We need a driverless street sweeper for town councils and parks contractors. They can't find people for the early shift on squares, paths and pavements. It has to sweep at least 1.5 m in one pass and run six hours on a charge. It should refill overnight, within ten hours, at our 48 V dock, whose two contact rails sit 617 and 669 mm above the road. It carries up to 100 kg of grit, at least 90 litres, and empties itself into a ground-level collection bay. Dust suppression should last two hours between water fills.

It works in rain, sun and winter salt. It must pass a 2.0 m park gate and stay under 2.6 m long, 1.8 m high and 800 kg empty, so that it fits the customers' trailers and sheds. It should travel at 8 km/h between jobs and climb short 15 % ramps fully loaded, wet or dry. It will run into bollards and bench legs, and the sweeping gear has to survive that. Staff must be able to walk behind and take over the steering. Allow for them leaning with 300 N on the steering control, and on the frame when the machine is open. An emergency stop must kill every drive and put the brake on, but leave the computer awake.

We'd build about 200 a year. Aim for €28,000 in parts and labour, so we can sell at around €55,000. We're a small fabrication shop: no more than about €5,000 of tooling for any one part, and four fitters for final assembly. Worn sweeping parts and the battery have to come out without stripping the machine.

---

**Power decides how it picks up dirt**

Six hours is the hard number. A 51.2 V, 230 Ah lithium iron phosphate pack holds 11.8 kWh and weighs 100 kg, an eighth of the permitted mass. It leaves an average of 1.96 kW for everything. A suction sweeper with a 150 mm duct at 40 m/s moves 0.7 m³/s; at 3 kPa that is 2.1 kW of air power before fan losses. Suction is out. A roller broom throws the dirt into a hopper, and two 218 W fans only hold the dust back, through a 5.9 m² filter.

The broom is 700 mm long and 400 mm across. A 1,500 W motor drives it through two V-belts at 200:63, which gives about 470 rpm. One pair of side brushes, 464 mm across and centred 455 mm out, would sweep 1,374 mm, which is too little. A second pair on outriggers, 640 mm out, brings the width to 1,744 mm. That still passes the gate, and each brush overlaps the next one inward.

**The hopper wants the room where an axle would go**

The broom throws rearward, so the bin sits between the rear wheels. Inside it is 696 x 523 x 274 mm, or 100 litres, with its underside 128 mm above the road. A driven rear axle at 205 mm, with a 120 mm housing, would lift the floor by some 140 mm and take half the volume. Two rear hub drives would leave the bin alone, but cost a second drive and controller. I drive and steer the single front wheel instead, and the rear wheels run free on stub axles.

Loaded, the machine is about 840 kg, or 8.24 kN. A 15 % ramp takes 1,222 N plus about 165 N of rolling drag; at a 205 mm wheel radius that is 284 N m. The bought wheel drive gives 170 N m continuously and 480 N m at peak. Short ramps are fine; anything steeper than 8 % for long will heat it. About 40 % of the weight is in front on the level and 33 % on that ramp, with the centre of mass some 0.5 m up, so with full tanks it needs friction of 0.5 under one tyre. Battery and water tanks therefore sit ahead of the rear axle.

**The steering carries the emergency stop**

The drive's spring brake holds 35 N m ahead of a 26:1 gearbox, so it can pull 35 x 26 / 0.205 = 4.4 kN at the road. The lower steering bearing is 458 mm up: 2.03 kN m. A 50 mm stem sees 165 MPa; a 40 mm stem would see 323 MPa, with nearly nothing left in S355. The shoulder under the bearing is drawn sharp: it needs a radius, and its fatigue worked out, before release. The head bolts to an 8 mm S355 deck. Bare plate between the side plates would reach about 320 MPa, so 10 x 48 mm ribs make a box under it and bring it to roughly 134 MPa.

The fork has one leg, 20 mm thick, so the wheel comes off sideways. With 5 kN on the wheel, 85 mm from the leg's middle, it bends at 49 MPa; a sideways skid adds 3.3 kN x 0.8 x 420 mm, or 128 MPa. S355 this thick yields at 345 MPa. Turning on the spot takes about 3.3 kN x 0.8 x 37 mm = 98 N m. A 400 W servo gearmotor gives 135 N m through a 70:18 gear pair.

**Lifting, giving way and emptying**

The broom hangs in two arms on a 25 mm cross shaft, with one push rod on the left arm. The rod gives 1.5 kN x 162 mm = 243 N m, against about 80 N m for the raised weight. The travel clears the road by 42 mm and follows the bristles down through 34 mm of wear. The price of one rod is twist: the right end hangs about 3 mm low when raised. A second rod of the same type lifts both inner brushes through an identical shaft, and two more lift the outriggers.

Each outrigger has a knee that folds back 35° against a 700 N gas spring. With an 82 mm lever the spring holds 57 N m, so a bollard at the brush's centre moves it at about 290 N. Fully folded, the lever is 32 mm and 22 N m remains to bring it back. A blow from the side pushes the knee onto its stop and does not fold it.

The bin tips 55° on two 3 kN rods with levers of at least 95 mm: 570 N m, against about 300 N m for grit and bin. Links swing the rear gate out as it tips. Two welded rests carry the front of the shut bin, so bumps bypass the rods. The floor's edge ends near 120 mm, which suits a ground-level bay but not a skip.

**What 200 a year and €5,000 a tool allow**

Moulding tools for panels a metre long are far beyond the limit, and laid-up glass fibre costs labour. The skin is vacuum-formed ASA over single-sided tools, then routed; ASA stands sunlight better than ABS. Forming asks for draft, so the flanks' shoulders lean 6° and have 42 mm radii. Most panels are 4 mm, with 3 mm seams. Bonded M6 collars keep screws out of sight.

Most of the chassis is laser-cut S235, welded round two upright 5 mm plates, with sawn and bent box tube, 30 mm wide, above. Tapped decks are as thick as their screws, so they need no nuts. Knee pins, hubs and flanges are turned, the lifting arms, bin and gate all pivot on 25 mm shafts, and the water tanks are rotomoulded HDPE. Drives, rods, brushes, wheels and sensors are bought.

**Wiring, building and service**

Two stop buttons sit in series with the coils of the contactor and of a relay in the brake's lead. Without the relay, a wheel that still rolls could feed its controller and hold the brake off. Pressing either button cuts all the drives and drops the brake, while a converter ahead of the contactor keeps the computer alive. The traction cable hangs in a loop round the fork; brush leads get their slack between a deck grommet and the motor.

The weldment comes first, then steering and wheels, broom, hopper, brush arms, filter and tanks, electrics, and last the skin. The battery slides out to the left under the raised door. The lower panel must come off first, since its top edge stands above the battery's deck, and the leads that drop through the deck on that side must be unplugged. The broom also leaves to the left, once the lower panel, idler arm and cover are off.

**Check against the brief**

What is called for below before release is not yet in the model: it still has no rear-wheel brakes, no knee switches, no guards on the inner brushes, and no sprung outrigger stops with longer-reaching gas springs.

- Swept width: met, 1,744 mm. Gate: met, with 128 mm each side, or 101 mm while the outriggers swing back.
- Length and height: met, about 2,302 and 1,587 mm.
- Empty mass: estimated at 680 kg; to be weighed.
- Six hours: missed at full load. Broom, brushes and fans at full rating draw 2.5 kW, which empties the pack in 4.7 hours, even without traction and electronics. The real average is to be tested; if it tops 1.96 kW, the broom's power must be capped or the pack enlarged.
- Dock: contacts at the given heights, met. 30 A refills 230 Ah in 7.7 hours, but the buyer must still confirm that the dock gives this at up to 58 V.
- Hopper: met, 100 litres level full, and the tipping rods carry 100 kg. With only 120 mm under the floor's edge, the machine must creep forward as it empties onto flat ground; that, and how wet leaves slide at 55°, is to be tested.
- Water: about 30 usable litres a side at 0.2 l/min, 2.5 hours. Met.
- Speed: met, 8.9 km/h at 115 rpm.
- 15 % ramp: torque met for short climbs; wet grip on one driven wheel is to be tested, with a full hopper and empty tanks as the worst case. That needs friction of about 0.6, which wet paving may not give, so more weight in front or driven rear wheels must be worked out. The front tyre also carries the only brake, so a slip sends the machine back at whoever walks behind: missed. Before release each rear wheel needs a spring-applied brake that also drops by itself as soon as the machine rolls back: friction of 1,222 / (0.67 x 8,240) = 0.22 then holds it. Whether it fits inside the rim must still be drawn.
- Collisions: in a frontal hit the knee lets the outer brush back by about 130 mm and then stops hard, so the machine must halt within that. From 8 km/h this takes 2.22² / (2 x 0.13) = 19 m/s², more than any tyre gives: missed. Before release it needs a switch on each knee, and must drive slowly enough near obstacles for this to stop it in time; that speed, and the switch's place, which must suit the sprung stop called for below, are to be worked out and tested. Side hits, and hits on the inner brushes, which have no knee: missed. Before release the inner brushes need fixed guards on the frame, as their motors have less than 50 mm to yield before they meet the turning front wheel, and the outriggers a sprung stop that yields inward, with gas springs that extend far enough to follow; the room and strength of both are to be worked out.
- Weather: the steel is coated and the skin is ASA; how well the seams keep rain off the electrics is to be tested. Life in winter salt isn't shown: paint and zinc need a salt-spray test. The pack mustn't be charged below 0 °C, so it needs a heater, which isn't in the model yet, or a frost-free dock.
- Taking over: a hand wheel behind the roof hump steers by wire. It stands about 0.3 m ahead of the tail, so the reach is to be tried with users.
- Leaning: the steering wheel's mast sees 165 MPa, the roof rail 42 MPa and a nose post about 75 MPa at its screw hole. S235 yields at 235 MPa: met for the frame. The wheel's sender and screws are to be tested.
- Emergency stop: the circuit cuts every drive and leaves the computer on. The relay opens the brake's lead whatever the controller does; its two spare contacts are for the rear wheels' brakes. How soon the brake drops is to be tested.
- Brush and battery access: met; the broom and the battery need the left lower panel off, which is four screws and its sensors' leads, and the battery also needs the leads in its way unplugged.
- Cost, tooling and fitters' hours: not costed; parts, labour and each tool must be priced before release. One driven wheel, one type of lift rod for four jobs, formed panels and laser-cut plate serve it.

design.py (build123d, millimetres) builds the pieces and their assembly, and ends with product, the parts list, where each made piece names the folder of its shop programs. Its other words: bodies: what moves as one, the first standing still; joins: how the copies of a body hold; joints: a tree, each at 0 in the pose drawn; stops: copies that meet at the end of a range; loops: pins that close a linkage; couples: gears, screws, belts and cables; rolls: how it runs on the floor; cables: drawn only; order: each copy with the way it comes from, and how far; show: about six seconds of the product at work; along: threaded on before the wire is fixed; bends: pressed aside as the other moves; carries: the load of its use; yearly: how many are made in a year; spec: the ratings, loads, sizes and flows of such a product; drives: what moves each axis; tools: tool points with their payload. Part 1 of 4:

FILE: design.py
"""Autonomous three-wheel street sweeper. x runs rearward from the rear axle, y to the right, z up from the road."""

from collections import defaultdict
from contextlib import contextmanager
from functools import cache
from math import acos, atan2, cos, degrees, hypot, radians, sin, tan

from build123d import *


# ---------------------------------------------------------------- sizes: the skin
HALF = 575  # half the body's width
WALL, FRONT_WALL, CORNER_WALL, LENS_WALL = 4, 3, 2, 3  # formed panels
GAP, RIM_R, COVE_R = 3, 9, 3  # seams, the rims of recesses, and inside corners
DRAFT, EDGE_R = 6, 42  # the shoulder that runs round each flank
CROWN, CROWN_R = 71, 1500  # how far the middle of the body stands beyond the flank's outline
FLANK_TOP, FLANK_BOTTOM, FLANK_REAR, FLANK_FRONT = 1160, 146, 519, -1174
LEAN = 1.85  # the nose leans back
BROW_R, TAIL_R, HEEL_R = 225, 100, 166  # corners of the flank: front top, rear top, rear bottom
SHOULDER_Y = 472  # the side panels reach in to here
SILL_Y = 532
BELT_Z, SEAM_X, CHIN_Z = 624, -63, 330
APRON_SEAM = 6
CHIN = [(-872, CHIN_Z, 110), (-678, 60)]  # the cut-away over the inner brushes
ARCH_SEAM = [(-305, 60), (-305, 440, 298), (SEAM_X, 505, 24)]
ARCH_R, FLARE_R, FLARE, FLARE_FOOT = 215, 227, 14, 192
STRIP_H, STRIP_DEPTH = 76, 10
LONG_STRIP, SHORT_STRIP = (-1130, -113), (-19, 421)
SONAR_X, SONAR_D = (-1094, -1058, 344, 383), 22.5
BLANK_X, BLANK = (-988, -226), (58, 40)
GAUGE = (28, 310, 26)  # charge gauge: from, to, height
GROOVE_X, GROOVE_Z, GROOVE_H, GROOVE_DEPTH = (-738, -347), 248, 46, 14
SCOOP_X, SCOOP_Z, SCOOP_FADE = (-975, -235), (757, 1039), 1.8  # the door's recess fades out rearward
LAMP = [(-1064, 767, 28), (-994, 767, 40), (-972, 1031, 24), (-1046, 1031, 42)]
LAMP_DEPTH = 35
GRIP_X, GRIP_TOP = (-739, -615), 683
HANDLE = (-621, 703, 166, 38)  # on the right door: x, z, length, height
FLAP = (86, 736, 200, 108)  # charging flap on the right quarter
POD_X, POD_Z, POD_R, POD_LOW, POD_HIGH = (-22, 422), (817, 1044), 50, 16, 62
POD_RAMP = ((-14, 1018), (186, 817))
POD_EYE_X, POD_LIGHT_X, POD_LIGHT_H, CAMERA_D = 155, 212, 42, 18.5
POD_SLOT, POD_VENT_D = ((70, 936), (105, 901)), 8.5
BREATHER_X, VENT_X = (82, 113, 144), (173, 217, 261, 305)  # along the top of each pod
FLANGE = 14  # what lies behind a cut-out and is bonded there
GLUE, SEAT_PLAY = 0.15, 0.2  # the bond line under a fitting and round its spigot
ROOF_X, ROOF_Y, ROOF_R = (-976, 347), 466, 130
DECK_X, DECK_Y, DECK_Z = (-850, 112), 425, 1234
HUMP = [(-650, 1195), (-235, 1447, 200), (120, 1447, 75), (256, 1195)]
HUMP_Y, HUMP_LEAN, HUMP_R = 345, 27, 28
CREST = [(-348, 1370), (-318, 1422, 14), (-222, 1470, 190), (95, 1470, 110), (150, 1422, 14), (152, 1370)]
CREST_Y, CREST_LEAN = 150, 72
TOE = [(-690, 1215), (-625, 1250, 30), (-470, 1298, 30), (-400, 1215)]
TOE_Y = 170
HUMP_DENT = [(-165, 1266, 8), (121, 1266, 8), (61, 1376, 10), (-30, 1376, 10)]
LIDAR_X, BEACON_X, BEACON_D, STOP_AT = -63, -838, 20.5, (235, 394)
COLUMN_Z, COLUMN_TILT = 1366, 21
LIP_Z, TAIL_X, RECESS_X, RECESS_Y, RECESS_TOP, TAIL_BOTTOM = 1064, 566, 528, 414, 1000, 312
BOARD_X, BOARD_Y, BOARD_TOP, BOARD_R = 560, 392, 930, 75  # the chevron panel
MOUTH_Y, MOUTH_TOP = 363, 570  # the opening that the hopper's gate swings through
NOSE_BOTTOM, NOSE_TAPER = 418, (385, 600)
NOSE_EYES = [(-1270, -330, 892), (-1270, 330, 892), (-1240, 0, 1048)]
SONAR_Y, FRONT_SONAR_Z, REAR_SONAR_Z = 503, 528, 408
CONTACT_Z = (617, 669)
LEAD_HOLE, BUMPER_LEAD = 8, (60, 11)  # behind bonded sensors

# ---------------------------------------------------------------- sizes: chassis and upper frame
PLATE_Y, PLATE_T = 355, 5  # the inner face of the two upright plates
PLATE_OUT = PLATE_Y + PLATE_T
PLATE_BOTTOM, PLATE_REAR = 112, 450
SHEET_T, BEND_R, SHELF_T, MAST_T = 3, 3, 4, 5  # tapped sheets are as thick as their screws
NOSE_DECK_X, NOSE_DECK_Z, NOSE_DECK_T = (-1197, -790), 470, 8
MAIN_DECK_Z, MAIN_DECK_T = 570, 6
DUST_X, DUST_DECK_Z, DUST_DECK_T = -112, 779, 5
NOSE_TOP, MAIN_TOP, DUST_TOP = NOSE_DECK_Z + NOSE_DECK_T, MAIN_DECK_Z + MAIN_DECK_T, DUST_DECK_Z + DUST_DECK_T
TUBE, TUBE_WALL, ACCESS_D = 30, 2, 12  # a screw's head passes the near wall and bears on the far one
FRAME_Y = 526  # the inner face of the upper frame
FRAME_MID = FRAME_Y + TUBE / 2
HOOP = [(-1165, 345), (-1165, 1145, 210), (494, 1145, 90), (494, 300)]
HOOP_TOP = HOOP[1][1] + TUBE / 2
WAIST_H, WAIST_BOLT_Z = 60, 535
BOW_X, BOW_Y = (-900, -250, 270, 385), 540
HINGE_Y, HINGE_Z, HINGE_BOLTS = 469, 1215, (418, 448)
HANGER_X, HANGER_Z = -860, 370
POST = (80, 60, 6)
POST_BOTTOM = 150
NOSE_POST = (15, 580)  # from and to, up the nose from the chin
COLLAR_Y, SHORT_COLLAR, CAP_COLLAR, LONG_COLLAR = 140, 15, 33, 37
APRON_COLLAR, NOSE_COLLARS = 45, (230, 550)
LOWER_COLLARS = [(-1128, WAIST_BOLT_Z), (-770, WAIST_BOLT_Z), (-170, WAIST_BOLT_Z), (HANGER_X, HANGER_Z)]
QUARTER_COLLARS = [(90, WAIST_BOLT_Z), (0, HOOP[1][1]), (340, HOOP[1][1]), (HOOP[3][0], 340)]
TAIL_RAIL_Z, TAIL_COLLAR_Y = (975, DUST_TOP + TUBE / 2), 300
MAGNET_Z = 720
MAST_WAY_D = 20  # for the leads of lidar, antenna and steering sender
SHELF_X, SHELF_Y, SHELF_Z = (-690, -125), 400, 885
CABLE_WAYS, CABLE_WAY_D = [(-742, -110), (-742, 110), (-400, -470), (-400, 470)], 70
HAND_HOLES, HAND_HOLE_D = [(x, y) for x in (-735, -180) for y in (-460, 460)], 90  # over the lower panels' screws
RIB_Y, RIB_T, RIB_BOTTOM, RIB_REAR, RIB_FLANGE = 128, 10, 422, -856, 20  # the box under the nose deck that carries the steering head
GUARD_SCREWS = [(x, RIB_Y + RIB_T + RIB_FLANGE / 2) for x in (-1165, -1020, -875)]
STAY_Y, STAY_Z, STAY_STROKE, DOOR_SWING = FRAME_MID, (690, 1060), 207, 80

# ---------------------------------------------------------------- sizes: wheels and steering
AXLE_Z, TYRE_W, RIM_D, TRACK, STEER_X = 205, 110, 236, 510, -1050
WHEEL_PCD, WHEEL_PILOT, WHEEL_CLOCK, DISC_AT, DISC_T = 150, 118, 48, 10, 6
HUB_BEARING, HUB_ENDS = (30, 55, 17), (-48, 28)  # taper roller bearing 32006
STEM_BEARING, HEAD_Z, HEAD_H, HEAD_PCD = (50, 80, 20), 458, 100, 126  # taper roller bearing 32010
HEAD_D, HEAD_FLANGE, HEAD_BORE, STEM_SHOULDER = 100, 150, 72, 60
STEM_NUT, STEM_PITCH = (45, 65, 10), 1.5  # lock nut KM9
CROWN_Z, CROWN_T, CROWN_D, STEM_FOOT, LEG_Y, LEG_T, DRIVE_PCD = 420, 15, 232, 60, 75, 20, 176  # the fork
MODULE, GEAR_TEETH, PINION_TEETH, GEAR_T, BACKLASH, GEAR_PCD, GEAR_BORE = 3, 70, 18, 20, 0.2, 168, 70.2
PINION_X = STEER_X + MODULE * (GEAR_TEETH + PINION_TEETH) / 2
PRESS, SLIP = 0.08, 0.02  # interference of bushes, cups and pins; play under a bearing's cone, which its nut sets
SHAFT_D, KEY_W, KEY_TOP = 20, 6, 12.8  # motor shafts, with a DIN 6885 key
STEER_BOLTS = 40

# ---------------------------------------------------------------- sizes: pivots, one size throughout
PIVOT_D, BUSH_D, BOSS_D, BOSS_L, BUSH_FLANGE, HUB_L, PIN_D, END_PLAY = 25, 32, 45, 20, 3, 50, 8, 0.5
HUB_Y = PLATE_Y + BOSS_L + BUSH_FLANGE + END_PLAY
WELD_HOLE = BOSS_D + 0.4
LEVER_T, LEVER_Y, LEVER_R, LUG_L, EYE_W, EYE_D = 10, 379, 34, 58, 20, 12
ROD_L, STROKE = 200, (-29, 21)  # the lifts' push rods as drawn, and their travel each way
BRUSH_ROD_Z, ROLLER_ROD_Z = NOSE_DECK_Z - LUG_L, MAIN_DECK_Z - LUG_L

# ---------------------------------------------------------------- sizes: side brushes
BRUSH_D, BRUSH_DISC, BRUSH_TOP, BRUSH_TIP, TUFTS = 464, 285, 215, 34, 100  # one ring of solid tufts
INNER_BRUSH, INNER_PIVOT, INNER_ROD_Y = (-1018, 455), (-822, 262), 275
OUTER_BRUSH, OUTER_PIVOT, KNEE = (-1480, 640), (-1120, 262), (-1375, 445)
MOUNT_Z, MOUNT_T = 237, 5
MOUNT_TOP = MOUNT_Z + MOUNT_T
GEARBOX, GEARBOX_BOLTS = (106, 90, 70), [(u, v) for u in (-38, 38) for v in (-30, 30)]
FLANGE_D, FLANGE_PCD, FLANGE_Z, FLANGE_H = 110, 84, 209, 23
ARM, ARM_WALL, REAR_ARM_H, FRONT_ARM = 40, 3, 30, (490, 680)
OUTER_HUB_Y = 426
KNEE_PIN, SLEEVE_D, YIELD = 16, 22, 35
GUARD_R, GUARD_D, GUARD_FROM = 164, 26, 46
SPRING_LUG, SPRING_EYE_Y = 20, 521  # the gas spring slants outward, to keep its lever on the folded knee
SPRING_X = (KNEE[0] + ARM / 2 + SPRING_LUG, -1184)

# ---------------------------------------------------------------- sizes: roller broom
ROLLER, ROLLER_D, ROLLER_L, ROLLER_PIVOT, ROLLER_SWING = (-490, 230), 400, 700, (-760, 350), (-2.5, 14.5)
ROLLER_ROD_OUT = 13  # its push rod stands so much further out than the others, and follows the bristles down as they wear
ROLLER_MOTOR, MOTOR_BOLTS, MOTOR_PLATE, BELT_TAKE_UP = (-712, 467), 45, 136, 12
MOTOR_ROOM, MOTOR_DROP = 58, 24  # its opening in the side plate: radius, and how much lower it goes in
ROLLER_SHAFT, SPACER, DRIVE_PIN_L = (-425, 474), (32, 3), 80
BEARING_BOLTS, BEARING_FOOT = 49.5, 13  # flange unit UCFT205
BELT_Y, PULLEY_W, BIG_PULLEY, SMALL_PULLEY, PULLEY_PIN_Y = 439, 28, 200, 63, 464  # XPZ, pitch diameters
GROOVES = (8, 20)  # ISO 4183, from the pulley's face
SHROUD = [(-715, PLATE_BOTTOM), (-715, 307), (-514, 565)]
CHUTE = [(-262, PLATE_BOTTOM), (-262, 335), (-110, 445), (-110, 380)]
COVER_T, ARCH_WINDOW = 5, 210
SKIRT_X, SKIRT_Z, RUBBER_T, CLAMP_Z, CLAMP_H = (-798, -177), (3, 148), 5, 128, 26
CLAMP_T, SKIRT_SLOT, LITTER_GAP = 5, (116, 138), 12  # slots set each rubber to the road; the front flap hangs higher
SKIRT_BOLTS, FLAP_BOLTS = (-775, -630, -450, -350, -200), (-320, -110, 110, 320)

# ---------------------------------------------------------------- sizes: hopper, air and water
BIN_X, BIN_Y, BIN_Z, BIN_PIVOT, BIN_LEVER, TIP = (-100, 436), 351, (128, 405), (405, 170), (-49, 95), 55
GATE = [(456, 505), (503, 505), (550, 405), (550, 215), (470, 135)]  # the hopper's rear swings out as a gate
GATE_PIVOT, GATE_Y, GATE_T, CHEEK_T, RIM_TUBE = (520, 565), 336, 2, 5, 18
LINK_ENDS, LINK_T, LINK_BOSS, BIN_BOSS_L = ((310, 370), (505, 395)), 12, (25, 20), 23
BIN_LIP = (24, 10)
BIN_REST = (40, 30, 10)
MOUTH_FOAM, GATE_FOAM = 15, 18  # free; the shut bin squeezes them by a third
FILTER_X, FILTER_Y, FILTER_H, PLEATS = (-20, 400), 350, 100, 52
HOOD_FOOT, HOOD_TOP, HOOD_X, HOOD_Y = DUST_TOP + 4, 960, (-10, 390), 360
HOOD_BOLTS = [(x, y) for x in (70, 190, 380) for y in (-414, 414)]
FAN_AT, FAN_PCD, FAN_INLET = (190, 190), 150, 110
TANK, TANK_AT, TANK_WALL, FILLER_D = (280, 330, 400), (-972, 320), 5, 60
STRAP_W, STRAP_FOOT, TANK_GROOVE, TANK_KEY = 30, 28, 6, (200, 32, 5)
PAD, PAD_GAP, PAD_Z = (130, STRAP_W, 12), 8, 295  # foam between strap and tank takes up the moulding's scatter
STRAP_X, STRAP_BED = TANK[0] / 2 + PAD_GAP, TANK[2] - TANK_GROOVE + PAD_GAP
PUMP_AT, NOZZLE_AT = (-830, 66), (-1170, 250)  # one of each to a tank

# ---------------------------------------------------------------- sizes: electrics
BATTERY_X, BATTERY_Y, BATTERY_H = (-670, -145), 320, 280
BATTERY_POSTS = (-260, -200)
BATTERY_BOLTS = [(x, y) for x in (-620, -195) for y in (-334, 334)]
EAR = 12
UNITS = {  # length, width, height, and places on the shelf
    "Motor controller": ((160, 130, 60), [(-580, -290), (-580, -130), (-580, 30)]),
    "Motor driver": ((130, 130, 45), [(-365, -290), (-365, -130)]),
    "Converter": ((130, 90, 45), [(-365, 30)]),
    "Computer": ((160, 190, 75), [(-580, 270)]),
    "Contactor": ((60, 60, 75), [(-195, -290)]),
    "Main fuse": ((70, 36, 40), [(-195, -170)]),
    "Isolator": ((66, 66, 60), [(-195, -50)]),
    "Converter fuse": ((50, 26, 30), [(-195, 40)]),
    "Fuse block": ((150, 90, 50), [(-365, 145)]),
    "Brake relay": ((50, 36, 40), [(-580, 135)]),
}
PCB, PCB_AT, PCB_HOLES, STANDOFF = (140, 90, 1.6), (-350, 270), [(u, v) for u in (-65, 65) for v in (-40, 40)], 10
PLUG_ROW, PLUG_H = 37, 10  # keyed sockets along both long edges of the board
PLUGS = {name: (-50 + 16 * k, PLUG_ROW) for k, name in enumerate(("supply", "stop loop", "contactor", "beacon", "left lamps", "right lamps", "bumper"))}
PLUGS |= {name: (-48 + 22 * k, -PLUG_ROW) for k, name in enumerate(("drives", "left sensors", "right sensors", "controls"))}

# ---------------------------------------------------------------- features that many pieces share
X, Y, Z = Vector(1, 0, 0), Vector(0, 1, 0), Vector(0, 0, 1)
SIDES = (-1, 1)  # left, right
CUT, KEEP = Mode.SUBTRACT, Mode.INTERSECT


def left(y):
    """The upright plane y to the left of the middle; its sketches are drawn in x and z."""
    return Plane.XZ.offset(y)


def level(z):
    return Plane.XY.offset(z)


def across(x):
    """The upright plane at x that faces rearward; its sketches are drawn in y and z."""
    return Plane.YZ.offset(x)


def polar(r, angle, about=(0, 0)):
    return about[0] + r * cos(radians(angle)), about[1] + r * sin(radians(angle))


def path(corners, closed=False):
    """Straights through the corners (u, v) or (u, v, radius), with the corners rounded."""
    points, stops = [Vector(*c[:2]) for c in corners], []
    for k, (p, corner) in enumerate(zip(points, corners)):
        if len(corner) < 3 or corner[2] <= 0:
            stops.append([p])
            continue
        back, on = (points[k - 1] - p).normalized(), (points[(k + 1) % len(points)] - p).normalized()
        half, r = radians(back.get_angle(on)) / 2, corner[2]
        stops.append([p + back * (r / tan(half)), p + (back + on).normalized() * (r / sin(half) - r), p + on * (r / tan(half))])
    edges = []
    for stop, following in zip(stops, stops[1:] + (stops[:1] if closed else [])):
        if len(stop) == 3:
            edges.append(Edge.make_three_point_arc(*stop))
        if (stop[-1] - following[0]).length > 1e-6:
            edges.append(Edge.make_line(stop[-1], following[0]))
    return Wire(edges)


def turning(corners):
    """1 for corners that run anticlockwise, -1 for clockwise."""
    return 1 if sum(a[0] * b[1] - a[1] * b[0] for a, b in zip(corners, [*corners[1:], corners[0]])) > 0 else -1


def outline(corners):
    return Face(path(corners[:: turning(corners)], closed=True))


def moved_out(before, corner, after, by):
    """A corner of an anticlockwise outline, with both its sides moved outward."""
    a, b = (Vector(*corner[:2]) - Vector(*before[:2])).normalized(), (Vector(*after[:2]) - Vector(*corner[:2])).normalized()
    p = Vector(*corner[:2]) + (a + b).cross(Z) * (by / (1 + a.dot(b)))
    return p.X, p.Y, corner[2] + (by if a.cross(b).Z > 0 else -by) if len(corner) > 2 and corner[2] > 0 else 0


def grown(corners, by):
    c = corners[:: turning(corners)]
    return [moved_out(c[k - 1], c[k], c[(k + 1) % len(c)], by) for k in range(len(c))]


def rect(us, vs, r=0):
    return [(us[0], vs[0], r), (us[1], vs[0], r), (us[1], vs[1], r), (us[0], vs[1], r)]


def centred(u, v, length, height, r=0):
    return rect((u - length / 2, u + length / 2), (v - height / 2, v + height / 2), r)


def mirrored(half):
    """An outline that is symmetric about u = 0, from its half."""
    return [*half, *[(-c[0], *c[1:]) for c in half[::-1]]]


def slab(corners, plane, depth, mode=Mode.ADD):
    """Extrudes an outline from a plane."""
    return extrude(plane * outline(corners), depth, dir=plane.z_dir, mode=mode)


def discs(centres, d, plane, depth, mode=Mode.ADD):
    faces = [plane * Pos(*c) * Face(Wire.make_circle(d / 2)) for c in centres]
    return extrude(faces, depth, dir=plane.z_dir, mode=mode)


def holes(centres, d, plane, depth):
    return discs(centres, d, plane, depth, CUT)


def lathe(profile, at=Plane.XY, mode=Mode.ADD):
    """Revolves a half section (diameter, height) about the plane's normal."""
    section = outline([(c[0] / 2, *c[1:]) for c in profile])
    return revolve(at * (Plane.XZ * section), Axis(at.origin, at.z_dir), mode=mode)


def hexagon(af):
    return [polar(af / 2 / cos(radians(30)), 60 * k) for k in range(6)]


def bent(line, t, r):
    """The section of a sheet t thick that lies to the right of a line, bent at inside radius r."""
    line = [Vector(*p) for p in line]
    turns = [(b - a).cross(c - b).Z > 0 for a, b, c in zip(line, line[1:], line[2:])]
    near = [(p.X, p.Y, r if to_left else r + t) for p, to_left in zip(line[1:], turns)]
    ends = [p + (b - a).normalized().cross(Z) * t for p, a, b in ((line[0], *line[:2]), (line[-1], *line[-2:]))]
    far = [moved_out(tuple(a), n, tuple(c), t) for a, n, c in zip(line, near, line[2:])]
    return [tuple(line[0])[:2], *near, tuple(line[-1])[:2], tuple(ends[1])[:2], *far[::-1], tuple(ends[0])[:2]]


def mound(top, plane, depth, draft, r, inset):
    """A drafted pad whose flat top lies in the plane, with an edge radius r; inset takes a wall off all round."""
    spread = (r - inset + (depth - r) * sin(radians(draft))) / cos(radians(draft))
    with BuildPart() as pad:
        extrude(level(-depth) * outline(grown(top, spread)), depth - inset, taper=draft)
        if r:
            fillet(pad.faces().sort_by(Axis.Z)[-1].edges(), r - inset)
    return plane * pad.part


def dent(floor, plane, depth, draft, inset, r=6, rim=RIM_R):
    """What a recess takes away: its floor lies depth under the plane, with a radius r round it and another at the rim."""
    hollow = level(-depth) * mound(floor, Plane.XY, depth + 6, draft, r, -inset).mirror(Plane.XY)
    if not rim:
        return plane * hollow
    size = hollow.bounding_box()
    with BuildPart() as land:
        slab(rect((size.min.X - 2, size.max.X + 2), (size.min.Y - 2, size.max.Y + 2)), level(-depth - inset - 2), depth + 2)
        add(hollow, mode=CUT)
        fillet(land.faces().sort_by(Axis.Z)[-1].inner_wires()[0].edges(), rim - inset)
    with BuildPart() as recess:
        slab(rect((size.min.X - 1, size.max.X + 1), (size.min.Y - 1, size.max.Y + 1)), level(-depth - inset - 1), depth + inset + 7)
        add(land.part, mode=CUT)
    return plane * recess.part


def blended(a, b, r, above=0):
    """Two forms as one, with a cove of radius r where they meet."""
    both = a + b
    return both.fillet(r, [e for e in new_edges(a, b, combined=both) if e.center().Z > above])


def ridge(profile, flank, r, inset):
    """A side view drawn across the machine and cut back to a leaning flank on each side, with rounded edges."""
    flank = flank.offset(-inset)
    with BuildPart() as hill:
        slab(grown(profile, -inset), left(-HALF), 2 * HALF)
        split(bisect_by=flank, keep=Keep.BOTTOM)
        base = hill.part.bounding_box().min.Z
        cheek = min(hill.faces().filter_by(GeomType.PLANE), key=lambda f: (f.normal_at() - flank.z_dir).length)
        fillet([e for e in cheek.edges() if e.center().Z > base + 1], r - inset)
        split(bisect_by=Plane.XZ, keep=Keep.TOP)
        mirror(about=Plane.XZ)
    return hill.part

# ---------------------------------------------------------------- the skin: each form(inset) is the outside at 0 and the forming tool at WALL
FLANK_PLANE = left(HALF)
BEHIND = left(HALF - WALL)
BROW = (FLANK_FRONT + BROW_R * tan(radians(45 - LEAN / 2)), FLANK_TOP - BROW_R)
TAIL = (FLANK_REAR - TAIL_R, FLANK_TOP - TAIL_R)
ROOF_Z = FLANK_TOP + CROWN
SHOULDER = EDGE_R * tan(radians(45 - DRAFT / 2))  # where the drafted face would meet the flank
HUMP_FLANK = Plane((0, -HUMP_Y, DECK_Z), X, (0, -cos(radians(HUMP_LEAN)), sin(radians(HUMP_LEAN))))
CREST_Z = max(c[1] for c in CREST)
POD_MID = sum(POD_Z) / 2
POD_TOP = Plane((0, -HALF - 28, POD_Z[1] - 5.6), X, (0, -sin(radians(DRAFT)), cos(radians(DRAFT))))


def front_x(z):
    return FLANK_FRONT - (FLANK_TOP - z) * tan(radians(LEAN))


def proud(y):
    """How far the drafted face stands beyond the flank's outline at y."""
    return SHOULDER + (HALF - abs(y)) * tan(radians(DRAFT))


FLANK = [(front_x(FLANK_BOTTOM), FLANK_BOTTOM, 40), (FLANK_REAR, FLANK_BOTTOM, HEEL_R), (FLANK_REAR, FLANK_TOP, TAIL_R), (FLANK_FRONT, FLANK_TOP, BROW_R)]
FRONT = Pos(front_x(CHIN_Z), 0, CHIN_Z) * Rot(0, LEAN, 0)  # at the chin, leaning with the nose
APRON_H = BELT_Z - CHIN_Z - GAP
NOSE_OUTLINE = mirrored([(NOSE_TAPER[0], NOSE_BOTTOM, 50), (SHOULDER_Y - GAP, NOSE_TAPER[1] - 60, 120), (SHOULDER_Y - GAP, 1300)])
ROOF_OUTLINE = [(ROOF_X[0], -ROOF_Y), (ROOF_X[1], -ROOF_Y, ROOF_R), (ROOF_X[1], ROOF_Y, ROOF_R), (ROOF_X[0], ROOF_Y)]
POD_OUTLINE = rect(POD_X, POD_Z, POD_R)
BOARD_OUTLINE = mirrored([(BOARD_Y, TAIL_BOTTOM - 100, 20), (BOARD_Y, BOARD_TOP, BOARD_R)])
MOUTH = mirrored([(MOUTH_Y, TAIL_BOTTOM - 100), (MOUTH_Y, MOUTH_TOP, 10)])
HUMP_BACK_WAY = (Vector(HUMP[3][0], 0, HUMP[3][1]) - Vector(HUMP[2][0], 0, HUMP[2][1])).normalized()
HUMP_BACK = Plane(Vector(HUMP[2][0], 0, HUMP[2][1]) + HUMP_BACK_WAY * ((COLUMN_Z - HUMP[2][1]) / HUMP_BACK_WAY.Z), Y, HUMP_BACK_WAY.cross(Y))
COLUMN_SCREWS = [(u, v) for u in (-42, 42) for v in (-24, 14)]
LIDAR_SCREWS = [polar(38, 45 + 90 * k, (LIDAR_X, 0)) for k in range(4)]
ANTENNA_X = 42
KEYPAD_AT = (170, -70)


def strip_outline(span):
    """Square toward the upright seam, round at the far end."""
    front, rear = (STRIP_H / 2 - 0.5, 5) if span[0] < SEAM_X - 100 else (5, STRIP_H / 2 - 0.5)
    low, high = BELT_Z - STRIP_H / 2, BELT_Z + STRIP_H / 2
    return [(span[0], low, front), (span[1], low, rear), (span[1], high, rear), (span[0], high, front)]


def girth(inset, depth):
    """The section across the body, from depth inside the flank's outline outward."""
    knee = HALF - (CROWN - SHOULDER) / tan(radians(DRAFT))
    return grown(mirrored([(HALF, -depth - inset), (HALF, SHOULDER, EDGE_R), (knee, CROWN, CROWN_R)]), -inset)


@cache
def flank_form(inset):
    return mound(FLANK, FLANK_PLANE, HALF - SHOULDER_Y + 30, DRAFT, EDGE_R, inset)


@cache
def band_form(inset):
    """The crowned middle of the body, from the chin over the roof to the rear lip."""
    brow, tail = (Plane((x, 0, FLANK_TOP), Y, X) for x in (BROW[0], TAIL[0]))
    lip = Plane(Pos(TAIL[0], 0, TAIL[1]) * Rot(0, 90 - DRAFT / 2, 0) * across(0).location * Pos(0, TAIL_R))
    chin = Plane(FRONT * Plane((0, 0, -60), Y, Z).location)
    with BuildPart() as band:
        slab(girth(inset, BROW_R), brow, TAIL[0] - BROW[0])
        revolve(brow * outline(girth(inset, BROW_R)), Axis((BROW[0], 0, BROW[1]), -Y), 90 - LEAN)
        revolve(tail * outline(girth(inset, TAIL_R)), Axis((TAIL[0], 0, TAIL[1]), Y), 90 - DRAFT / 2)
        slab(girth(inset, TAIL_R), lip, 50)
        slab(girth(inset, BROW_R + 30), chin, (Vector(BROW[0], 0, BROW[1]) - chin.origin).dot(chin.z_dir))
    return band.part


@cache
def door_form(inset):
    depth = (SCOOP_X[1] - SCOOP_X[0]) * tan(radians(SCOOP_FADE))
    fading = Plane((SCOOP_X[1], -HALF, 0), (cos(radians(SCOOP_FADE)), -sin(radians(SCOOP_FADE)), 0), (-sin(radians(SCOOP_FADE)), -cos(radians(SCOOP_FADE)), 0))
    scoop = dent(rect((SCOOP_X[0], SCOOP_X[1] + 100), (SCOOP_Z[0] + 6, SCOOP_Z[1] - 6), 30), FLANK_PLANE, depth + 3, 52, inset, 0)
    with BuildPart() as form:
        add(flank_form(inset))
        add(scoop.split(fading.offset(-inset)), mode=CUT)
        add(dent(LAMP, FLANK_PLANE, LAMP_DEPTH, 45, inset, 0), mode=CUT)
        add(dent(rect((GRIP_X[0] + 9, GRIP_X[1] - 9), (BELT_Z, GRIP_TOP - 9), 12), FLANK_PLANE, 7, 46, inset, 0), mode=CUT)
    return form.part


@cache
def lower_form(inset):
    floor = centred(sum(GROOVE_X) / 2, GROOVE_Z, GROOVE_X[1] - GROOVE_X[0] - GROOVE_H + 8, 8, 3.9)
    with BuildPart() as form:
        add(flank_form(inset))
        add(dent(floor, FLANK_PLANE, GROOVE_DEPTH, 46, inset, 12), mode=CUT)
    return form.part


def arch(r, foot, foot_r=0):
    return [(-r, foot, foot_r), (r, foot, foot_r), (r, AXLE_Z + r, r), (-r, AXLE_Z + r, r)]


@cache
def quarter_form(inset):
    with BuildPart() as form:
        add(flank_form(inset))
        add(mound(arch(FLARE_R, FLARE_FOOT, 10), left(HALF + FLARE), FLARE + inset + 0.2, 72, 0, inset))
    return form.part


@cache
def pod_form(inset):
    (x0, z0), (x1, z1) = POD_RAMP
    raised = [(x1, z1, 40), (POD_X[1], POD_Z[0], POD_R), (POD_X[1], POD_Z[1], POD_R), (x0 - (POD_Z[1] - z0), POD_Z[1], 31)]
    low = mound(grown(POD_OUTLINE, -10), left(HALF + POD_LOW), POD_LOW + 12, 6, 9, inset)
    high = mound(grown(raised, -29), left(HALF + POD_HIGH), POD_HIGH + 12, 6, 22, inset)
    with BuildPart() as form:
        slab(grown(POD_OUTLINE, 60), left(HALF - WALL - 20), 20 - 0.94 * inset)  # the sheet thins toward the flange
        add(blended(low, high, COVE_R + max(inset, 0)))
    return form.part


def lens_form(inset):
    return pod_form(inset - LENS_WALL)


@cache
def strip_form(inset, span):
    with BuildPart() as form:
        slab(grown(strip_outline(span), 60), left(HALF - WALL - 30), 30 - inset)
        floor = [(*c[:2], max(c[2], 3)) for c in grown(strip_outline(span), -STRIP_DEPTH - 4)]
        add(dent(floor, BEHIND, STRIP_DEPTH - 2, 46, inset, 0, 0), mode=CUT)
    return form.part


def long_strip_form(inset):
    return strip_form(inset, LONG_STRIP)


def short_strip_form(inset):
    return strip_form(inset, SHORT_STRIP)


@cache
def roof_form(inset):
    crest = Plane((0, -CREST_Y, CREST_Z), X, (0, -cos(radians(CREST_LEAN)), sin(radians(CREST_LEAN))))
    toe = Plane((0, -TOE_Y, DECK_Z), X, HUMP_FLANK.z_dir)
    floor = [(x, (z - DECK_Z) / cos(radians(HUMP_LEAN)), r) for x, z, r in HUMP_DENT]
    recess = dent(floor, HUMP_FLANK, 10, 68, inset, 0)
    with BuildPart() as top:
        add(ridge(CREST, Plane((0, -CREST_Y - 88, HUMP[1][1] - 14), X, HUMP_FLANK.z_dir), 12, inset))
        for side in SIDES:
            split(bisect_by=Plane((0, side * CREST_Y, CREST_Z), X, (0, -side * crest.z_dir.Y, crest.z_dir.Z)).offset(-inset), keep=Keep.BOTTOM)
    with BuildPart() as hump:
        add([ridge(HUMP, HUMP_FLANK, HUMP_R, inset), top.part])
        add([recess, recess.mirror(Plane.XZ)], mode=CUT)
    with BuildPart() as form:
        deck = blended(band_form(inset), mound(rect(DECK_X, (-DECK_Y, DECK_Y), 20), level(DECK_Z), 32, 48, 8, inset), COVE_R + inset)
        add(blended(deck, blended(hump.part, ridge(TOE, toe, 12, inset), COVE_R + inset, FLANK_TOP + 40), COVE_R + inset, FLANK_TOP + 40))
    return form.part


@cache
def nose_form(inset):
    form = band_form(inset)
    for x, y, z in NOSE_EYES:
        form = blended(form, mound(centred(0, 0, 70, 22, 10), Plane((x, y, z), -Y, -X), 60, 25, 8, inset), 2 * COVE_R + inset)
    return form


@cache
def apron_form(inset):
    with BuildPart() as form:
        slab(girth(inset, 40), Plane((0, 0, -100), Y, Z), APRON_H + 200)
    return form.part


@cache
def tail_form(inset):
    with BuildPart() as form:
        slab(rect((-HALF, HALF), (TAIL_BOTTOM - 100, LIP_Z + 100)), across(RECESS_X - 30), TAIL_X - RECESS_X + 30 - inset)
        add(dent(rect((-RECESS_Y, RECESS_Y), (TAIL_BOTTOM - 150, RECESS_TOP), 60), across(TAIL_X), TAIL_X - RECESS_X, 46, inset), mode=CUT)
    return form.part


@cache
def chevron_form(inset):
    with BuildPart() as form:
        slab(grown(BOARD_OUTLINE, 70), across(RECESS_X - WALL - 20), 20 - inset)
        add(mound(grown(BOARD_OUTLINE, -11), across(BOARD_X), BOARD_X - RECESS_X + 12, 5, 8, inset))
    return form.part


def shell(form, trim, plane, depth, wall=WALL):
    """The wall of a form, trimmed to an outline as seen along the pull."""
    slab(trim, plane, depth)
    add(form(0), mode=KEEP)
    add(form(wall), mode=CUT)


def strip_window(span):
    slab(grown(strip_outline(span), 1), left(HALF - 20), 40, CUT)


@cache
def make_left_door():
    with BuildPart() as door:
        shell(door_form, rect((-1300, SEAM_X - GAP / 2), (BELT_Z + GAP / 2, 1300)), left(SHOULDER_Y), 200)
        strip_window(LONG_STRIP)
        slab(grown(LAMP, -14), left(SHOULDER_Y), 200, CUT)
    return door.part


def make_right_door():
    with BuildPart() as door:
        add(make_left_door())
        slab(centred(*HANDLE[:2], HANDLE[2] - 14, HANDLE[3] - 14, 5), left(HALF - 20), 40, CUT)
    return mirror(door.part, Plane.XZ)


@cache
def make_left_lower_panel():
    seam = grown([(0, 0), *ARCH_SEAM, (SEAM_X, 1300), (0, 1300)][::-1], GAP / 2)
    seam = sorted((c for c in seam if c[0] < SEAM_X and 50 < c[1] < 1000), key=lambda c: c[1])
    top, ahead = BELT_Z - GAP / 2, APRON_SEAM - GAP
    trim = [(front_x(top) - ahead, top), (front_x(CHIN_Z) - ahead, CHIN_Z), *CHIN, *seam, (SEAM_X - GAP / 2, top)]
    with BuildPart() as panel:
        shell(lower_form, trim, left(SILL_Y), 200)
        strip_window(LONG_STRIP)
    return panel.part


def make_right_lower_panel():
    return mirror(make_left_lower_panel(), Plane.XZ)


def rear_sonar_way():
    holes([(-SONAR_Y, REAR_SONAR_Z)], LEAD_HOLE, across(FLANK_REAR), 100)


@cache
def make_left_quarter():
    with BuildPart() as quarter:
        shell(quarter_form, grown([*ARCH_SEAM, (SEAM_X, 1300), (700, 1300), (700, 60)], -GAP / 2), left(SHOULDER_Y), 200)
        slab(arch(ARCH_R, 0), left(SHOULDER_Y), 200, CUT)
        strip_window(SHORT_STRIP)
        slab(grown(POD_OUTLINE, 2.5), left(HALF - 20), 40, CUT)
        rear_sonar_way()
    return quarter.part


def make_right_quarter():
    with BuildPart() as quarter:
        add(make_left_quarter())
        slab(centred(*FLAP[:2], FLAP[2] - 24, FLAP[3] - 24, 6), left(HALF - 20), 40, CUT)
    return mirror(quarter.part, Plane.XZ)


def guard_form(inset):
    return flank_form(inset - CORNER_WALL)


@cache
def make_left_corner():
    """A scuff skin over the rear corner, below the belt seam."""
    heel = FLANK_REAR - HEEL_R  # laid on the quarter, not let into it
    with BuildPart() as corner:
        shell(guard_form, [(heel, 60), (700, 60), (700, BELT_Z), (FLANK_REAR - 2, BELT_Z), (FLANK_REAR - 2, FLANK_BOTTOM + 2, HEEL_R - 3), (heel, FLANK_BOTTOM + 2)], left(SHOULDER_Y + GAP), 200, CORNER_WALL)
        rear_sonar_way()
    return corner.part


def make_right_corner():
    return mirror(make_left_corner(), Plane.XZ)


@cache
def make_left_pod():
    with BuildPart() as pod:
        shell(pod_form, grown(POD_OUTLINE, FLANGE), left(HALF - 2 * WALL), 200)
        holes([(POD_EYE_X, POD_MID)], CAMERA_D, FLANK_PLANE, 100)
        slab(rect((POD_LIGHT_X + 20, POD_X[1] - 40), (POD_MID - 6, POD_MID + 6), 5), FLANK_PLANE, 100, CUT)
        slab(lobe(POD_SLOT[0], 6, POD_SLOT[1], 6), FLANK_PLANE, 100, CUT)
        holes([(x, 0) for x in BREATHER_X + VENT_X], POD_VENT_D, POD_TOP.offset(-WALL - 2), WALL + 4)
    return pod.part


def make_right_pod():
    return mirror(make_left_pod(), Plane.XZ)


def make_pod_lens():
    low, high, r = POD_MID - POD_LIGHT_H / 2, POD_MID + POD_LIGHT_H / 2, POD_LIGHT_H / 2 - 0.5
    with BuildPart() as lens:
        shell(lens_form, [(POD_LIGHT_X, low, r), (600, low), (600, high), (POD_LIGHT_X, high, r)], left(HALF + 22), 100, LENS_WALL)
    return lens.part


def strip_sensors(span):
    holes([(x, BELT_Z) for x in SONAR_X if span[0] < x < span[1]], SONAR_D, left(HALF - 40), 60)


@cache
def make_left_long_strip():
    """Its flange is bonded behind the lower panel; the door shuts over its upper edge."""
    trim = rect((LONG_STRIP[0] - FLANGE, LONG_STRIP[1] + FLANGE), (BELT_Z - STRIP_H / 2 - FLANGE, BELT_Z + STRIP_H / 2))
    with BuildPart() as strip:
        shell(long_strip_form, trim, left(HALF - 40), 60)
        strip_sensors(LONG_STRIP)
        holes([(x, BELT_Z) for x in BLANK_X], LEAD_HOLE, left(HALF - 40), 60)
    return strip.part


def make_right_long_strip():
    return mirror(make_left_long_strip(), Plane.XZ)


def make_short_strip():
    with BuildPart() as strip:
        shell(short_strip_form, centred(sum(SHORT_STRIP) / 2, BELT_Z, SHORT_STRIP[1] - SHORT_STRIP[0] + 2 * FLANGE, STRIP_H + 2 * FLANGE), left(HALF - 40), 60)
        strip_sensors(SHORT_STRIP)
        holes([(sum(GAUGE[:2]) / 2, BELT_Z)], 12, left(HALF - 40), 60)
    return strip.part


def make_lamp_lens():
    with BuildPart() as lens:
        slab(grown(LAMP, -0.5), Plane.XY, 3)
    return lens.part


def make_roof():
    with BuildPart() as roof:
        shell(roof_form, ROOF_OUTLINE, level(FLANK_TOP + 30), 400)
        holes(LIDAR_SCREWS, 6.5, level(CREST_Z - 10), 20)
        holes([(LIDAR_X, 0), (ANTENNA_X, 0)], 16, level(CREST_Z - 10), 20)
        holes([(BEACON_X, 0)], BEACON_D, level(DECK_Z - 10), 20)
        holes([(STOP_AT[0], side * STOP_AT[1]) for side in SIDES], 23.5, level(FLANK_TOP), 100)
        holes(COLUMN_SCREWS, 6.5, HUMP_BACK.offset(-10), 20)
        holes([(0, 0), KEYPAD_AT], 12, HUMP_BACK.offset(-10), 20)
    return roof.part


def cap_form(inset):
    return Pos(0, 0, -WALL - 0.02) * band_form(inset)  # one wall lower than the roof


def make_rear_cap():
    """The roof laps over its front edge."""
    with BuildPart() as cap:
        shell(cap_form, rect((ROOF_X[1] - 94, 700), (GAP - SHOULDER_Y, SHOULDER_Y - GAP)), level(LIP_Z), 300)
    return cap.part


NOSE_PLANE = Plane((ROOF_X[0] - GAP, 0, 0), -Y, -X)


def lying_nose_form(inset):
    return NOSE_PLANE.to_local_coords(nose_form(inset))


def make_nose():
    """Built lying on its back, as it is formed."""
    with BuildPart() as nose:
        shell(lying_nose_form, NOSE_OUTLINE, Plane.XY, 400, FRONT_WALL)
        holes([eye[1:] for eye in NOSE_EYES], CAMERA_D, level(200), 200)
        holes([(0, sum(CONTACT_Z) / 2)], 20, level(200), 200)
    return nose.part


def make_apron():
    """Built upright at the chin; it leans with the nose."""
    window = [(y, z - CHIN_Z - GAP, r) for y, z, r in grown(NOSE_OUTLINE, GAP)]
    with BuildPart() as apron:
        shell(apron_form, rect((-700, 700), (0, APRON_H)), across(-200), 200 - APRON_SEAM, FRONT_WALL)
        slab(window, across(-200), 200, CUT)
        holes([(side * SONAR_Y, FRONT_SONAR_Z - CHIN_Z) for side in SIDES], 12, across(-200), 200)
        holes([BUMPER_LEAD], LEAD_HOLE, across(-200), 200)
    return apron.part


def make_tail_panel():
    with BuildPart() as panel:
        shell(tail_form, rect((GAP - SHOULDER_Y, SHOULDER_Y - GAP), (TAIL_BOTTOM, LIP_Z - GAP)), across(RECESS_X - 20), 100)
        slab(grown(BOARD_OUTLINE, 2), across(RECESS_X - 20), 100, CUT)
        holes([(0, LIP_Z - 16)], 8.5, across(RECESS_X), 100)
    return panel.part


def make_chevron_panel():
    with BuildPart() as panel:
        shell(chevron_form, rect((-BOARD_Y - FLANGE, BOARD_Y + FLANGE), (TAIL_BOTTOM, BOARD_TOP + FLANGE)), across(RECESS_X - 20), 100)
        slab(MOUTH, across(RECESS_X - 20), 100, CUT)
    return panel.part


# ---------------------------------------------------------------- chassis and upper frame
BASE = Plane.XY
WHEEL_BOLTS = [polar(WHEEL_PCD / 2, WHEEL_CLOCK + 72 * k) for k in range(5)]
HEAD_BOLTS = [polar(HEAD_PCD / 2, 45 + 90 * k) for k in range(4)]
GEAR_BOLTS = [polar(GEAR_PCD / 2, 45 + 90 * k) for k in range(4)]
DRIVE_BOLTS = [polar(DRIVE_PCD / 2, 30 + 60 * k) for k in range(6)]
FLANGE_BOLTS = [polar(FLANGE_PCD / 2, 60 + 120 * k) for k in range(3)]
FAN_BOLTS = [polar(FAN_PCD / 2, 120 * k) for k in range(3)]
COVER_BOLTS = [polar(ARCH_WINDOW + 18, angle, ROLLER) for angle in (20, 65, 115, 165)]
STEER_DRIVE_BOLTS = [(u, v) for u in (-STEER_BOLTS, STEER_BOLTS) for v in (-STEER_BOLTS, STEER_BOLTS)]
STRAP_BOLT = STRAP_X + STRAP_FOOT - 9
PUMP = (50, 100, 60)
MAST_Y, MAST_WAYS = 80, [(LIDAR_X, 0), (ANTENNA_X - 9, 0)]
MAST = [(BOW_X[1] - TUBE / 2, HOOP_TOP + TUBE + MAST_T), (BOW_X[1] + 22, HOOP_TOP + TUBE + MAST_T), (-130, CREST_Z - WALL), (58, CREST_Z - WALL)]
MAST += [(p.X, p.Z) for p in (HUMP_BACK.offset(-WALL).origin + HUMP_BACK_WAY * ((z - HUMP_BACK.offset(-WALL).origin.Z) / HUMP_BACK_WAY.Z) for z in (1408, MAST[0][1]))]
MAST += [(BOW_X[2] + TUBE / 2, MAST[0][1])]


def less(a, b):
    return a[0] - b[0], a[1] - b[1]


def bearing(a, b):
    """The direction from a to b in degrees."""
    return degrees(atan2(b[1] - a[1], b[0] - a[0]))


def span(a, b):
    return hypot(*less(a, b))


def turned(p, angle, about=(0, 0)):
    return polar(span(about, p), bearing(about, p) + angle, about)


def lobe(a, ra, b, rb):
    """The outline round two circles."""
    way, side = bearing(a, b), degrees(acos((ra - rb) / span(a, b)))
    ends = [(b, rb, way - side / 2, side), (b, rb, way + side / 2, side), (a, ra, way + 90 + side / 2, 180 - side), (a, ra, way + 270 - side / 2, 180 - side)]
    return [(*polar(r / cos(radians(sweep / 2)), angle, centre), r) for centre, r, angle, sweep in ends]


def ears(length):
    return [(-length / 2 - EAR / 2 - 1, 0), (length / 2 + EAR / 2 + 1, 0)]


def shifted(points, by):
    return [(p[0] + by[0], p[1] + by[1]) for p in points]


def roller_slot():
    high, low = (turned(ROLLER, -angle, ROLLER_PIVOT) for angle in ROLLER_SWING)
    return lobe(low, 21, high, 21)


def motor_slot():
    """Clears the roller's motor over the whole lift and take-up, and on its way in under the waist rail."""
    taut, (high, low) = polar(BELT_TAKE_UP, BELT_ANGLE, ROLLER_MOTOR), ROLLER_SWING
    corners = [turned(spot, -angle, ROLLER_PIVOT) for spot, angle in ((ROLLER_MOTOR, low), (taut, low), (taut, high))]
    return [(x, z, MOTOR_ROOM) for x, z, _ in grown([*corners, less(ROLLER_MOTOR, (0, MOTOR_DROP))], MOTOR_ROOM)]


def side_plate():
    front, step = NOSE_DECK_X
    ear_x, ear_z = INNER_PIVOT[0] - 36, INNER_PIVOT[1] - 34
    slab([(front, NOSE_DECK_Z), (front, 400), (front + 56, 345), (ear_x, 345, 10), (ear_x, ear_z, 30), (SKIRT_X[0], ear_z, 8), (SKIRT_X[0], PLATE_BOTTOM),
          (PLATE_REAR - 45, PLATE_BOTTOM), (PLATE_REAR, 135), (PLATE_REAR, 520, 8), (GATE_PIVOT[0] + 30, 532, 24), (GATE_PIVOT[0] + 30, 598, 24), (PLATE_REAR, 625, 8),
          (PLATE_REAR, DUST_DECK_Z), (DUST_X, DUST_DECK_Z), (DUST_X, MAIN_DECK_Z), (step, MAIN_DECK_Z), (step, NOSE_DECK_Z)], BASE, PLATE_T)
    slab([(-232, 152, 12), (-122, 152, 12), (-122, 385, 12), (-155, 385, 12), (-232, 325, 12)], BASE, PLATE_T, CUT)
    holes([INNER_PIVOT, ROLLER_PIVOT, BIN_PIVOT, GATE_PIVOT], WELD_HOLE, BASE, PLATE_T)
    holes([(OUTER_PIVOT[0] + x, BRUSH_ROD_Z) for x in (0, ROD_L)], 26, BASE, PLATE_T)  # for the driver


def make_left_plate():
    """The roller comes out through its arch."""
    with BuildPart() as plate:
        side_plate()
        slab([(c[0] + ROLLER[0], c[1] + ROLLER[1] - AXLE_Z, c[2]) for c in arch(ARCH_WINDOW, 0)], BASE, PLATE_T, CUT)
        holes(COVER_BOLTS, 5, BASE, PLATE_T)
        holes([(x, CLAMP_Z) for x in SKIRT_BOLTS], 9, BASE, PLATE_T)
    return plate.part


def make_right_plate():
    with BuildPart() as plate:
        side_plate()
        slab(roller_slot(), BASE, PLATE_T, CUT)
        slab(motor_slot(), BASE, PLATE_T, CUT)
        holes([(x, CLAMP_Z) for x in SKIRT_BOLTS], 5, BASE, PLATE_T)
    return plate.part


def make_nose_deck():
    t = NOSE_DECK_T
    with BuildPart() as deck:
        slab(rect(NOSE_DECK_X, (-FRAME_Y, FRAME_Y), 4), BASE, t)
        slab(centred(NOSE_DECK_X[1], -LEVER_Y - LEVER_T / 2, 24, 20, 4), BASE, t, CUT)  # for the roller's lever
        holes([(STEER_X, 0)], HEAD_D + 0.4, BASE, t)
        holes(shifted(HEAD_BOLTS, (STEER_X, 0)), 11, BASE, t)
        holes([(PINION_X, 0)], 50.3, BASE, t)
        holes(shifted(STEER_DRIVE_BOLTS, (PINION_X, 0)), 8, BASE, t)
        holes([(TANK_AT[0] + u * STRAP_BOLT, side * TANK_AT[1]) for u in SIDES for side in SIDES], 6, BASE, t)
        holes([(PUMP_AT[0], side * PUMP_AT[1] + u) for u, _ in ears(PUMP[1]) for side in SIDES], 4, BASE, t)
        holes([(NOZZLE_AT[0], side * NOZZLE_AT[1]) for side in SIDES], 8, BASE, t)
    return deck.part


def bar(length, width, t, spots=(), d=5):
    """A flat bar, from u = 0 and v = 0, with tapped holes."""
    with BuildPart() as flat:
        slab(rect((0, length), (0, width)), BASE, t)
        if spots:
            holes(spots, d, BASE, t)
    return flat.part


RIB_FRONT, RIB_H = NOSE_DECK_X[0] + RIB_T, NOSE_DECK_Z - RIB_BOTTOM


def make_front_rib():
    return bar(2 * PLATE_Y, RIB_H, RIB_T)


def make_side_rib():
    return bar(NOSE_DECK_X[1] - RIB_FRONT, RIB_H, RIB_T)


def make_rear_rib():
    return bar(2 * RIB_Y, RIB_H, RIB_T)


def make_rib_flange():
    return bar(RIB_REAR - RIB_FRONT, RIB_FLANGE, CLAMP_T, [(x - RIB_FRONT, RIB_FLANGE / 2) for x, _ in GUARD_SCREWS])


def make_gear_guard():
    """Two halves close the box round the fork's crown, so that no finger reaches the steering gears."""
    with BuildPart() as guard:
        slab(rect((NOSE_DECK_X[0], RIB_REAR), (1, RIB_Y + RIB_T + RIB_FLANGE), 4), BASE, SHEET_T)
        holes([(STEER_X, 0)], CROWN_D + 8, BASE, SHEET_T)
        holes(GUARD_SCREWS, 5.5, BASE, SHEET_T)
    return guard.part


def make_main_deck():
    with BuildPart() as deck:
        slab(rect((NOSE_DECK_X[1], DUST_X), (-FRAME_Y, FRAME_Y), 4), BASE, MAIN_DECK_T)
        holes(BATTERY_BOLTS, 6, BASE, MAIN_DECK_T)
        holes(CABLE_WAYS, CABLE_WAY_D, BASE, MAIN_DECK_T)
        holes(HAND_HOLES, HAND_HOLE_D, BASE, MAIN_DECK_T)
    return deck.part

def make_dust_deck():
    with BuildPart() as deck:
        slab(rect((DUST_X, RECESS_X - 9), (-FRAME_Y, FRAME_Y), 4), BASE, DUST_DECK_T)
        slab(grown(rect(FILTER_X, (-FILTER_Y, FILTER_Y), 30), -18), BASE, DUST_DECK_T, CUT)
        holes(HOOD_BOLTS, 5, BASE, DUST_DECK_T)
    return deck.part


def cross_wall(height, t):
    with BuildPart() as wall:
        slab(rect((-PLATE_Y, PLATE_Y), (0, height)), BASE, t)
    return wall.part


def make_bulkhead():
    return cross_wall(MAIN_DECK_Z - NOSE_DECK_Z, PLATE_T)


def make_dust_wall():
    return cross_wall(DUST_DECK_Z - MAIN_DECK_Z, SHEET_T)


def make_header():
    """The bin's sides rise into its two notches."""
    with BuildPart() as header:
        add(cross_wall(DUST_DECK_Z - GATE[0][1] - 6, SHEET_T))
        for side in SIDES:
            slab(centred(side * PLATE_Y, 0, 24, 36, 3), BASE, SHEET_T, CUT)
    return header.part


def make_shroud():
    with BuildPart() as shroud:
        slab(bent(SHROUD[::-1], SHEET_T, BEND_R), left(-PLATE_Y), 2 * PLATE_Y)
        holes([(y, CLAMP_Z) for y in FLAP_BOLTS], 6.5, across(SHROUD[0][0] - 10), 20)
    return shroud.part


def make_chute():
    with BuildPart() as chute:
        slab(bent(CHUTE, SHEET_T, BEND_R), left(-PLATE_Y), 2 * PLATE_Y)
        holes([(y, CLAMP_Z) for y in FLAP_BOLTS], 6.5, across(CHUTE[0][0] - 10), 20)
    return chute.part


def make_shelf():
    with BuildPart() as shelf:
        slab(bent([(SHELF_X[0], MAIN_TOP), (SHELF_X[0], SHELF_Z), (SHELF_X[1], SHELF_Z), (SHELF_X[1], MAIN_TOP)], SHELF_T, SHELF_T), left(-SHELF_Y), 2 * SHELF_Y)
        for y in (-190, 190):
            slab(centred(y, (MAIN_TOP + SHELF_Z) / 2, 300, 200, 30), across(SHELF_X[0] - 10), 700, CUT)
        holes([p for size, spots in UNITS.values() for spot in spots for p in shifted(ears(size[0]), spot)], 4, level(SHELF_Z - 10), 20)
        holes(shifted(PCB_HOLES, PCB_AT), 3, level(SHELF_Z - 10), 20)
    return shelf.part


def make_mast():
    with BuildPart() as mast:
        slab(bent(MAST, MAST_T, MAST_T), left(-MAST_Y), 2 * MAST_Y)
        holes(LIDAR_SCREWS, 6.6, level(CREST_Z - 20), 20)
        holes(MAST_WAYS, MAST_WAY_D, level(CREST_Z - 20), 20)
        holes(COLUMN_SCREWS, 5, HUMP_BACK.offset(-15), 20)
        holes([(0, 0)], MAST_WAY_D, HUMP_BACK.offset(-15), 20)
    return mast.part


def box_section(w, h, wall):
    return outline(centred(0, 0, w, h, 2 * wall)) - outline(centred(0, 0, w - 2 * wall, h - 2 * wall, wall))


def box_tube(length, w=TUBE, h=TUBE, wall=TUBE_WALL, through_w=(), through_h=(), d=6.6, offset=0, access=0):
    """Along z from 0, w along x and h along y, with cross holes at the given places; access is the side that screws go in from."""
    with BuildPart() as tube:
        extrude(box_section(w, h, wall), length, dir=Z)
        if through_w:
            holes([(offset, z) for z in through_w], d, across(-w), 2 * w)
            holes([(offset, z) for z in through_w], ACCESS_D, across(min(access, 0) * w), w)
        if through_h:
            holes([(offset, z) for z in through_h], d, left(-h), 2 * h)
        if through_h and access:
            holes([(offset, z) for z in through_h], ACCESS_D, left(-max(access, 0) * h), h)
    return tube.part


def hoop(side):
    """Front post, roof rail and rear post in one bent tube."""
    bolts = [*QUARTER_COLLARS[1:], (HOOP[0][0], MAGNET_Z)]
    with BuildPart() as tube:
        sweep(Pos(HOOP[0][0], 0, HOOP[0][1]) * box_section(TUBE, TUBE, TUBE_WALL), Plane.XZ * path(HOOP))
        holes(bolts, 6.6, left(-TUBE), 2 * TUBE)
        holes(bolts, ACCESS_D, left(min(side, 0) * TUBE), TUBE)
    return tube.part


def make_left_hoop():
    return hoop(-1)


def make_right_hoop():
    return hoop(1)


WAIST_FROM, WAIST_Z = HOOP[0][0] + TUBE / 2, MAIN_TOP - WAIST_H / 2


def waist_rail(side):
    bolts = [x - WAIST_FROM for x, z in LOWER_COLLARS + QUARTER_COLLARS if z == WAIST_BOLT_Z]
    return box_tube(HOOP[3][0] - TUBE / 2 - WAIST_FROM, TUBE, WAIST_H, through_w=bolts, offset=WAIST_BOLT_Z - WAIST_Z, access=-side)


def make_left_waist_rail():
    return waist_rail(-1)


def make_right_waist_rail():
    return waist_rail(1)


def make_door_post():
    return box_tube(HOOP_TOP - TUBE - MAIN_TOP)


def make_hanger():
    return box_tube(MAIN_TOP - WAIST_H - HANGER_Z + 20, through_h=[20], access=1)


def make_bow():
    return box_tube(2 * BOW_Y, through_h=[BOW_Y + side * y for y in (COLLAR_Y, *HINGE_BOLTS) for side in SIDES], access=1)


def make_tail_rail():
    return box_tube(2 * FRAME_Y, through_w=[FRAME_Y + side * TAIL_COLLAR_Y for side in SIDES], access=-1)


def make_nose_post():
    return box_tube(NOSE_POST[1] - NOSE_POST[0], through_w=[z - NOSE_POST[0] for z in (APRON_COLLAR, *NOSE_COLLARS)], access=1)


def make_axle_post():
    return box_tube(DUST_DECK_Z - POST_BOTTOM, *POST)


def make_stay_lug():
    """Its origin is the stay's eye, and its long foot is bonded to the door."""
    foot = HALF - WALL - STAY_Y
    with BuildPart() as plate:
        slab([(foot, -50), (foot, 50), (foot - 8, 50, 4), (-13, 12, 10), (-13, -12, 10), (foot - 8, -50, 4)], BASE, LEVER_T)
        holes([(0, 0)], 10, BASE, LEVER_T)
    return plate.part


def make_strike():
    with BuildPart() as strike:
        discs([(0, 0)], 30, BASE, 2)
    return strike.part


# ---------------------------------------------------------------- wheels and steering
STUB_FOOT = PLATE_OUT + POST[1] - TRACK


def make_stub_axle():
    d, (inner, outer) = HUB_BEARING[0] - SLIP, HUB_ENDS
    with BuildPart() as stub:
        lathe([(0, STUB_FOOT), (62, STUB_FOOT), (62, STUB_FOOT + 8), (38, STUB_FOOT + 24), (38, inner), (d, inner), (d, outer - 2), (d - 2, outer - 1),
               (20, outer - 1), (20, outer + 28), (16, outer + 30), (0, outer + 30)])
    return stub.part


def make_wheel_hub():
    seat, width, (inner, outer) = HUB_BEARING[1] - PRESS, HUB_BEARING[2], HUB_ENDS
    with BuildPart() as hub:
        lathe([(seat + 2, inner), (76, inner), (78, inner + 1), (78, -4), (178, -4), (180, -3), (180, DISC_AT), (WHEEL_PILOT, DISC_AT), (WHEEL_PILOT, outer - 1), (WHEEL_PILOT - 2, outer),
               (seat + 2, outer), (seat, outer - 1), (seat, outer - width), (46, outer - width), (46, inner + width), (seat, inner + width), (seat, inner + 1)])
        holes(WHEEL_BOLTS, 12, level(-4), 20)
    return hub.part


def make_steering_head():
    seat, width = STEM_BEARING[1] - PRESS, STEM_BEARING[2]
    flange = NOSE_DECK_Z - HEAD_Z
    with BuildPart() as head:
        lathe([(seat + 2, 0), (HEAD_FLANGE - 2, 0), (HEAD_FLANGE, 1), (HEAD_FLANGE, flange), (HEAD_D, flange), (HEAD_D, HEAD_H - 1), (HEAD_D - 2, HEAD_H), (seat + 2, HEAD_H), (seat, HEAD_H - 1),
               (seat, HEAD_H - width), (HEAD_BORE, HEAD_H - width), (HEAD_BORE, width), (seat, width), (seat, 1)])
        holes(HEAD_BOLTS, 10, BASE, flange)
    return head.part


STEM_TOP = HEAD_Z + HEAD_H - CROWN_Z
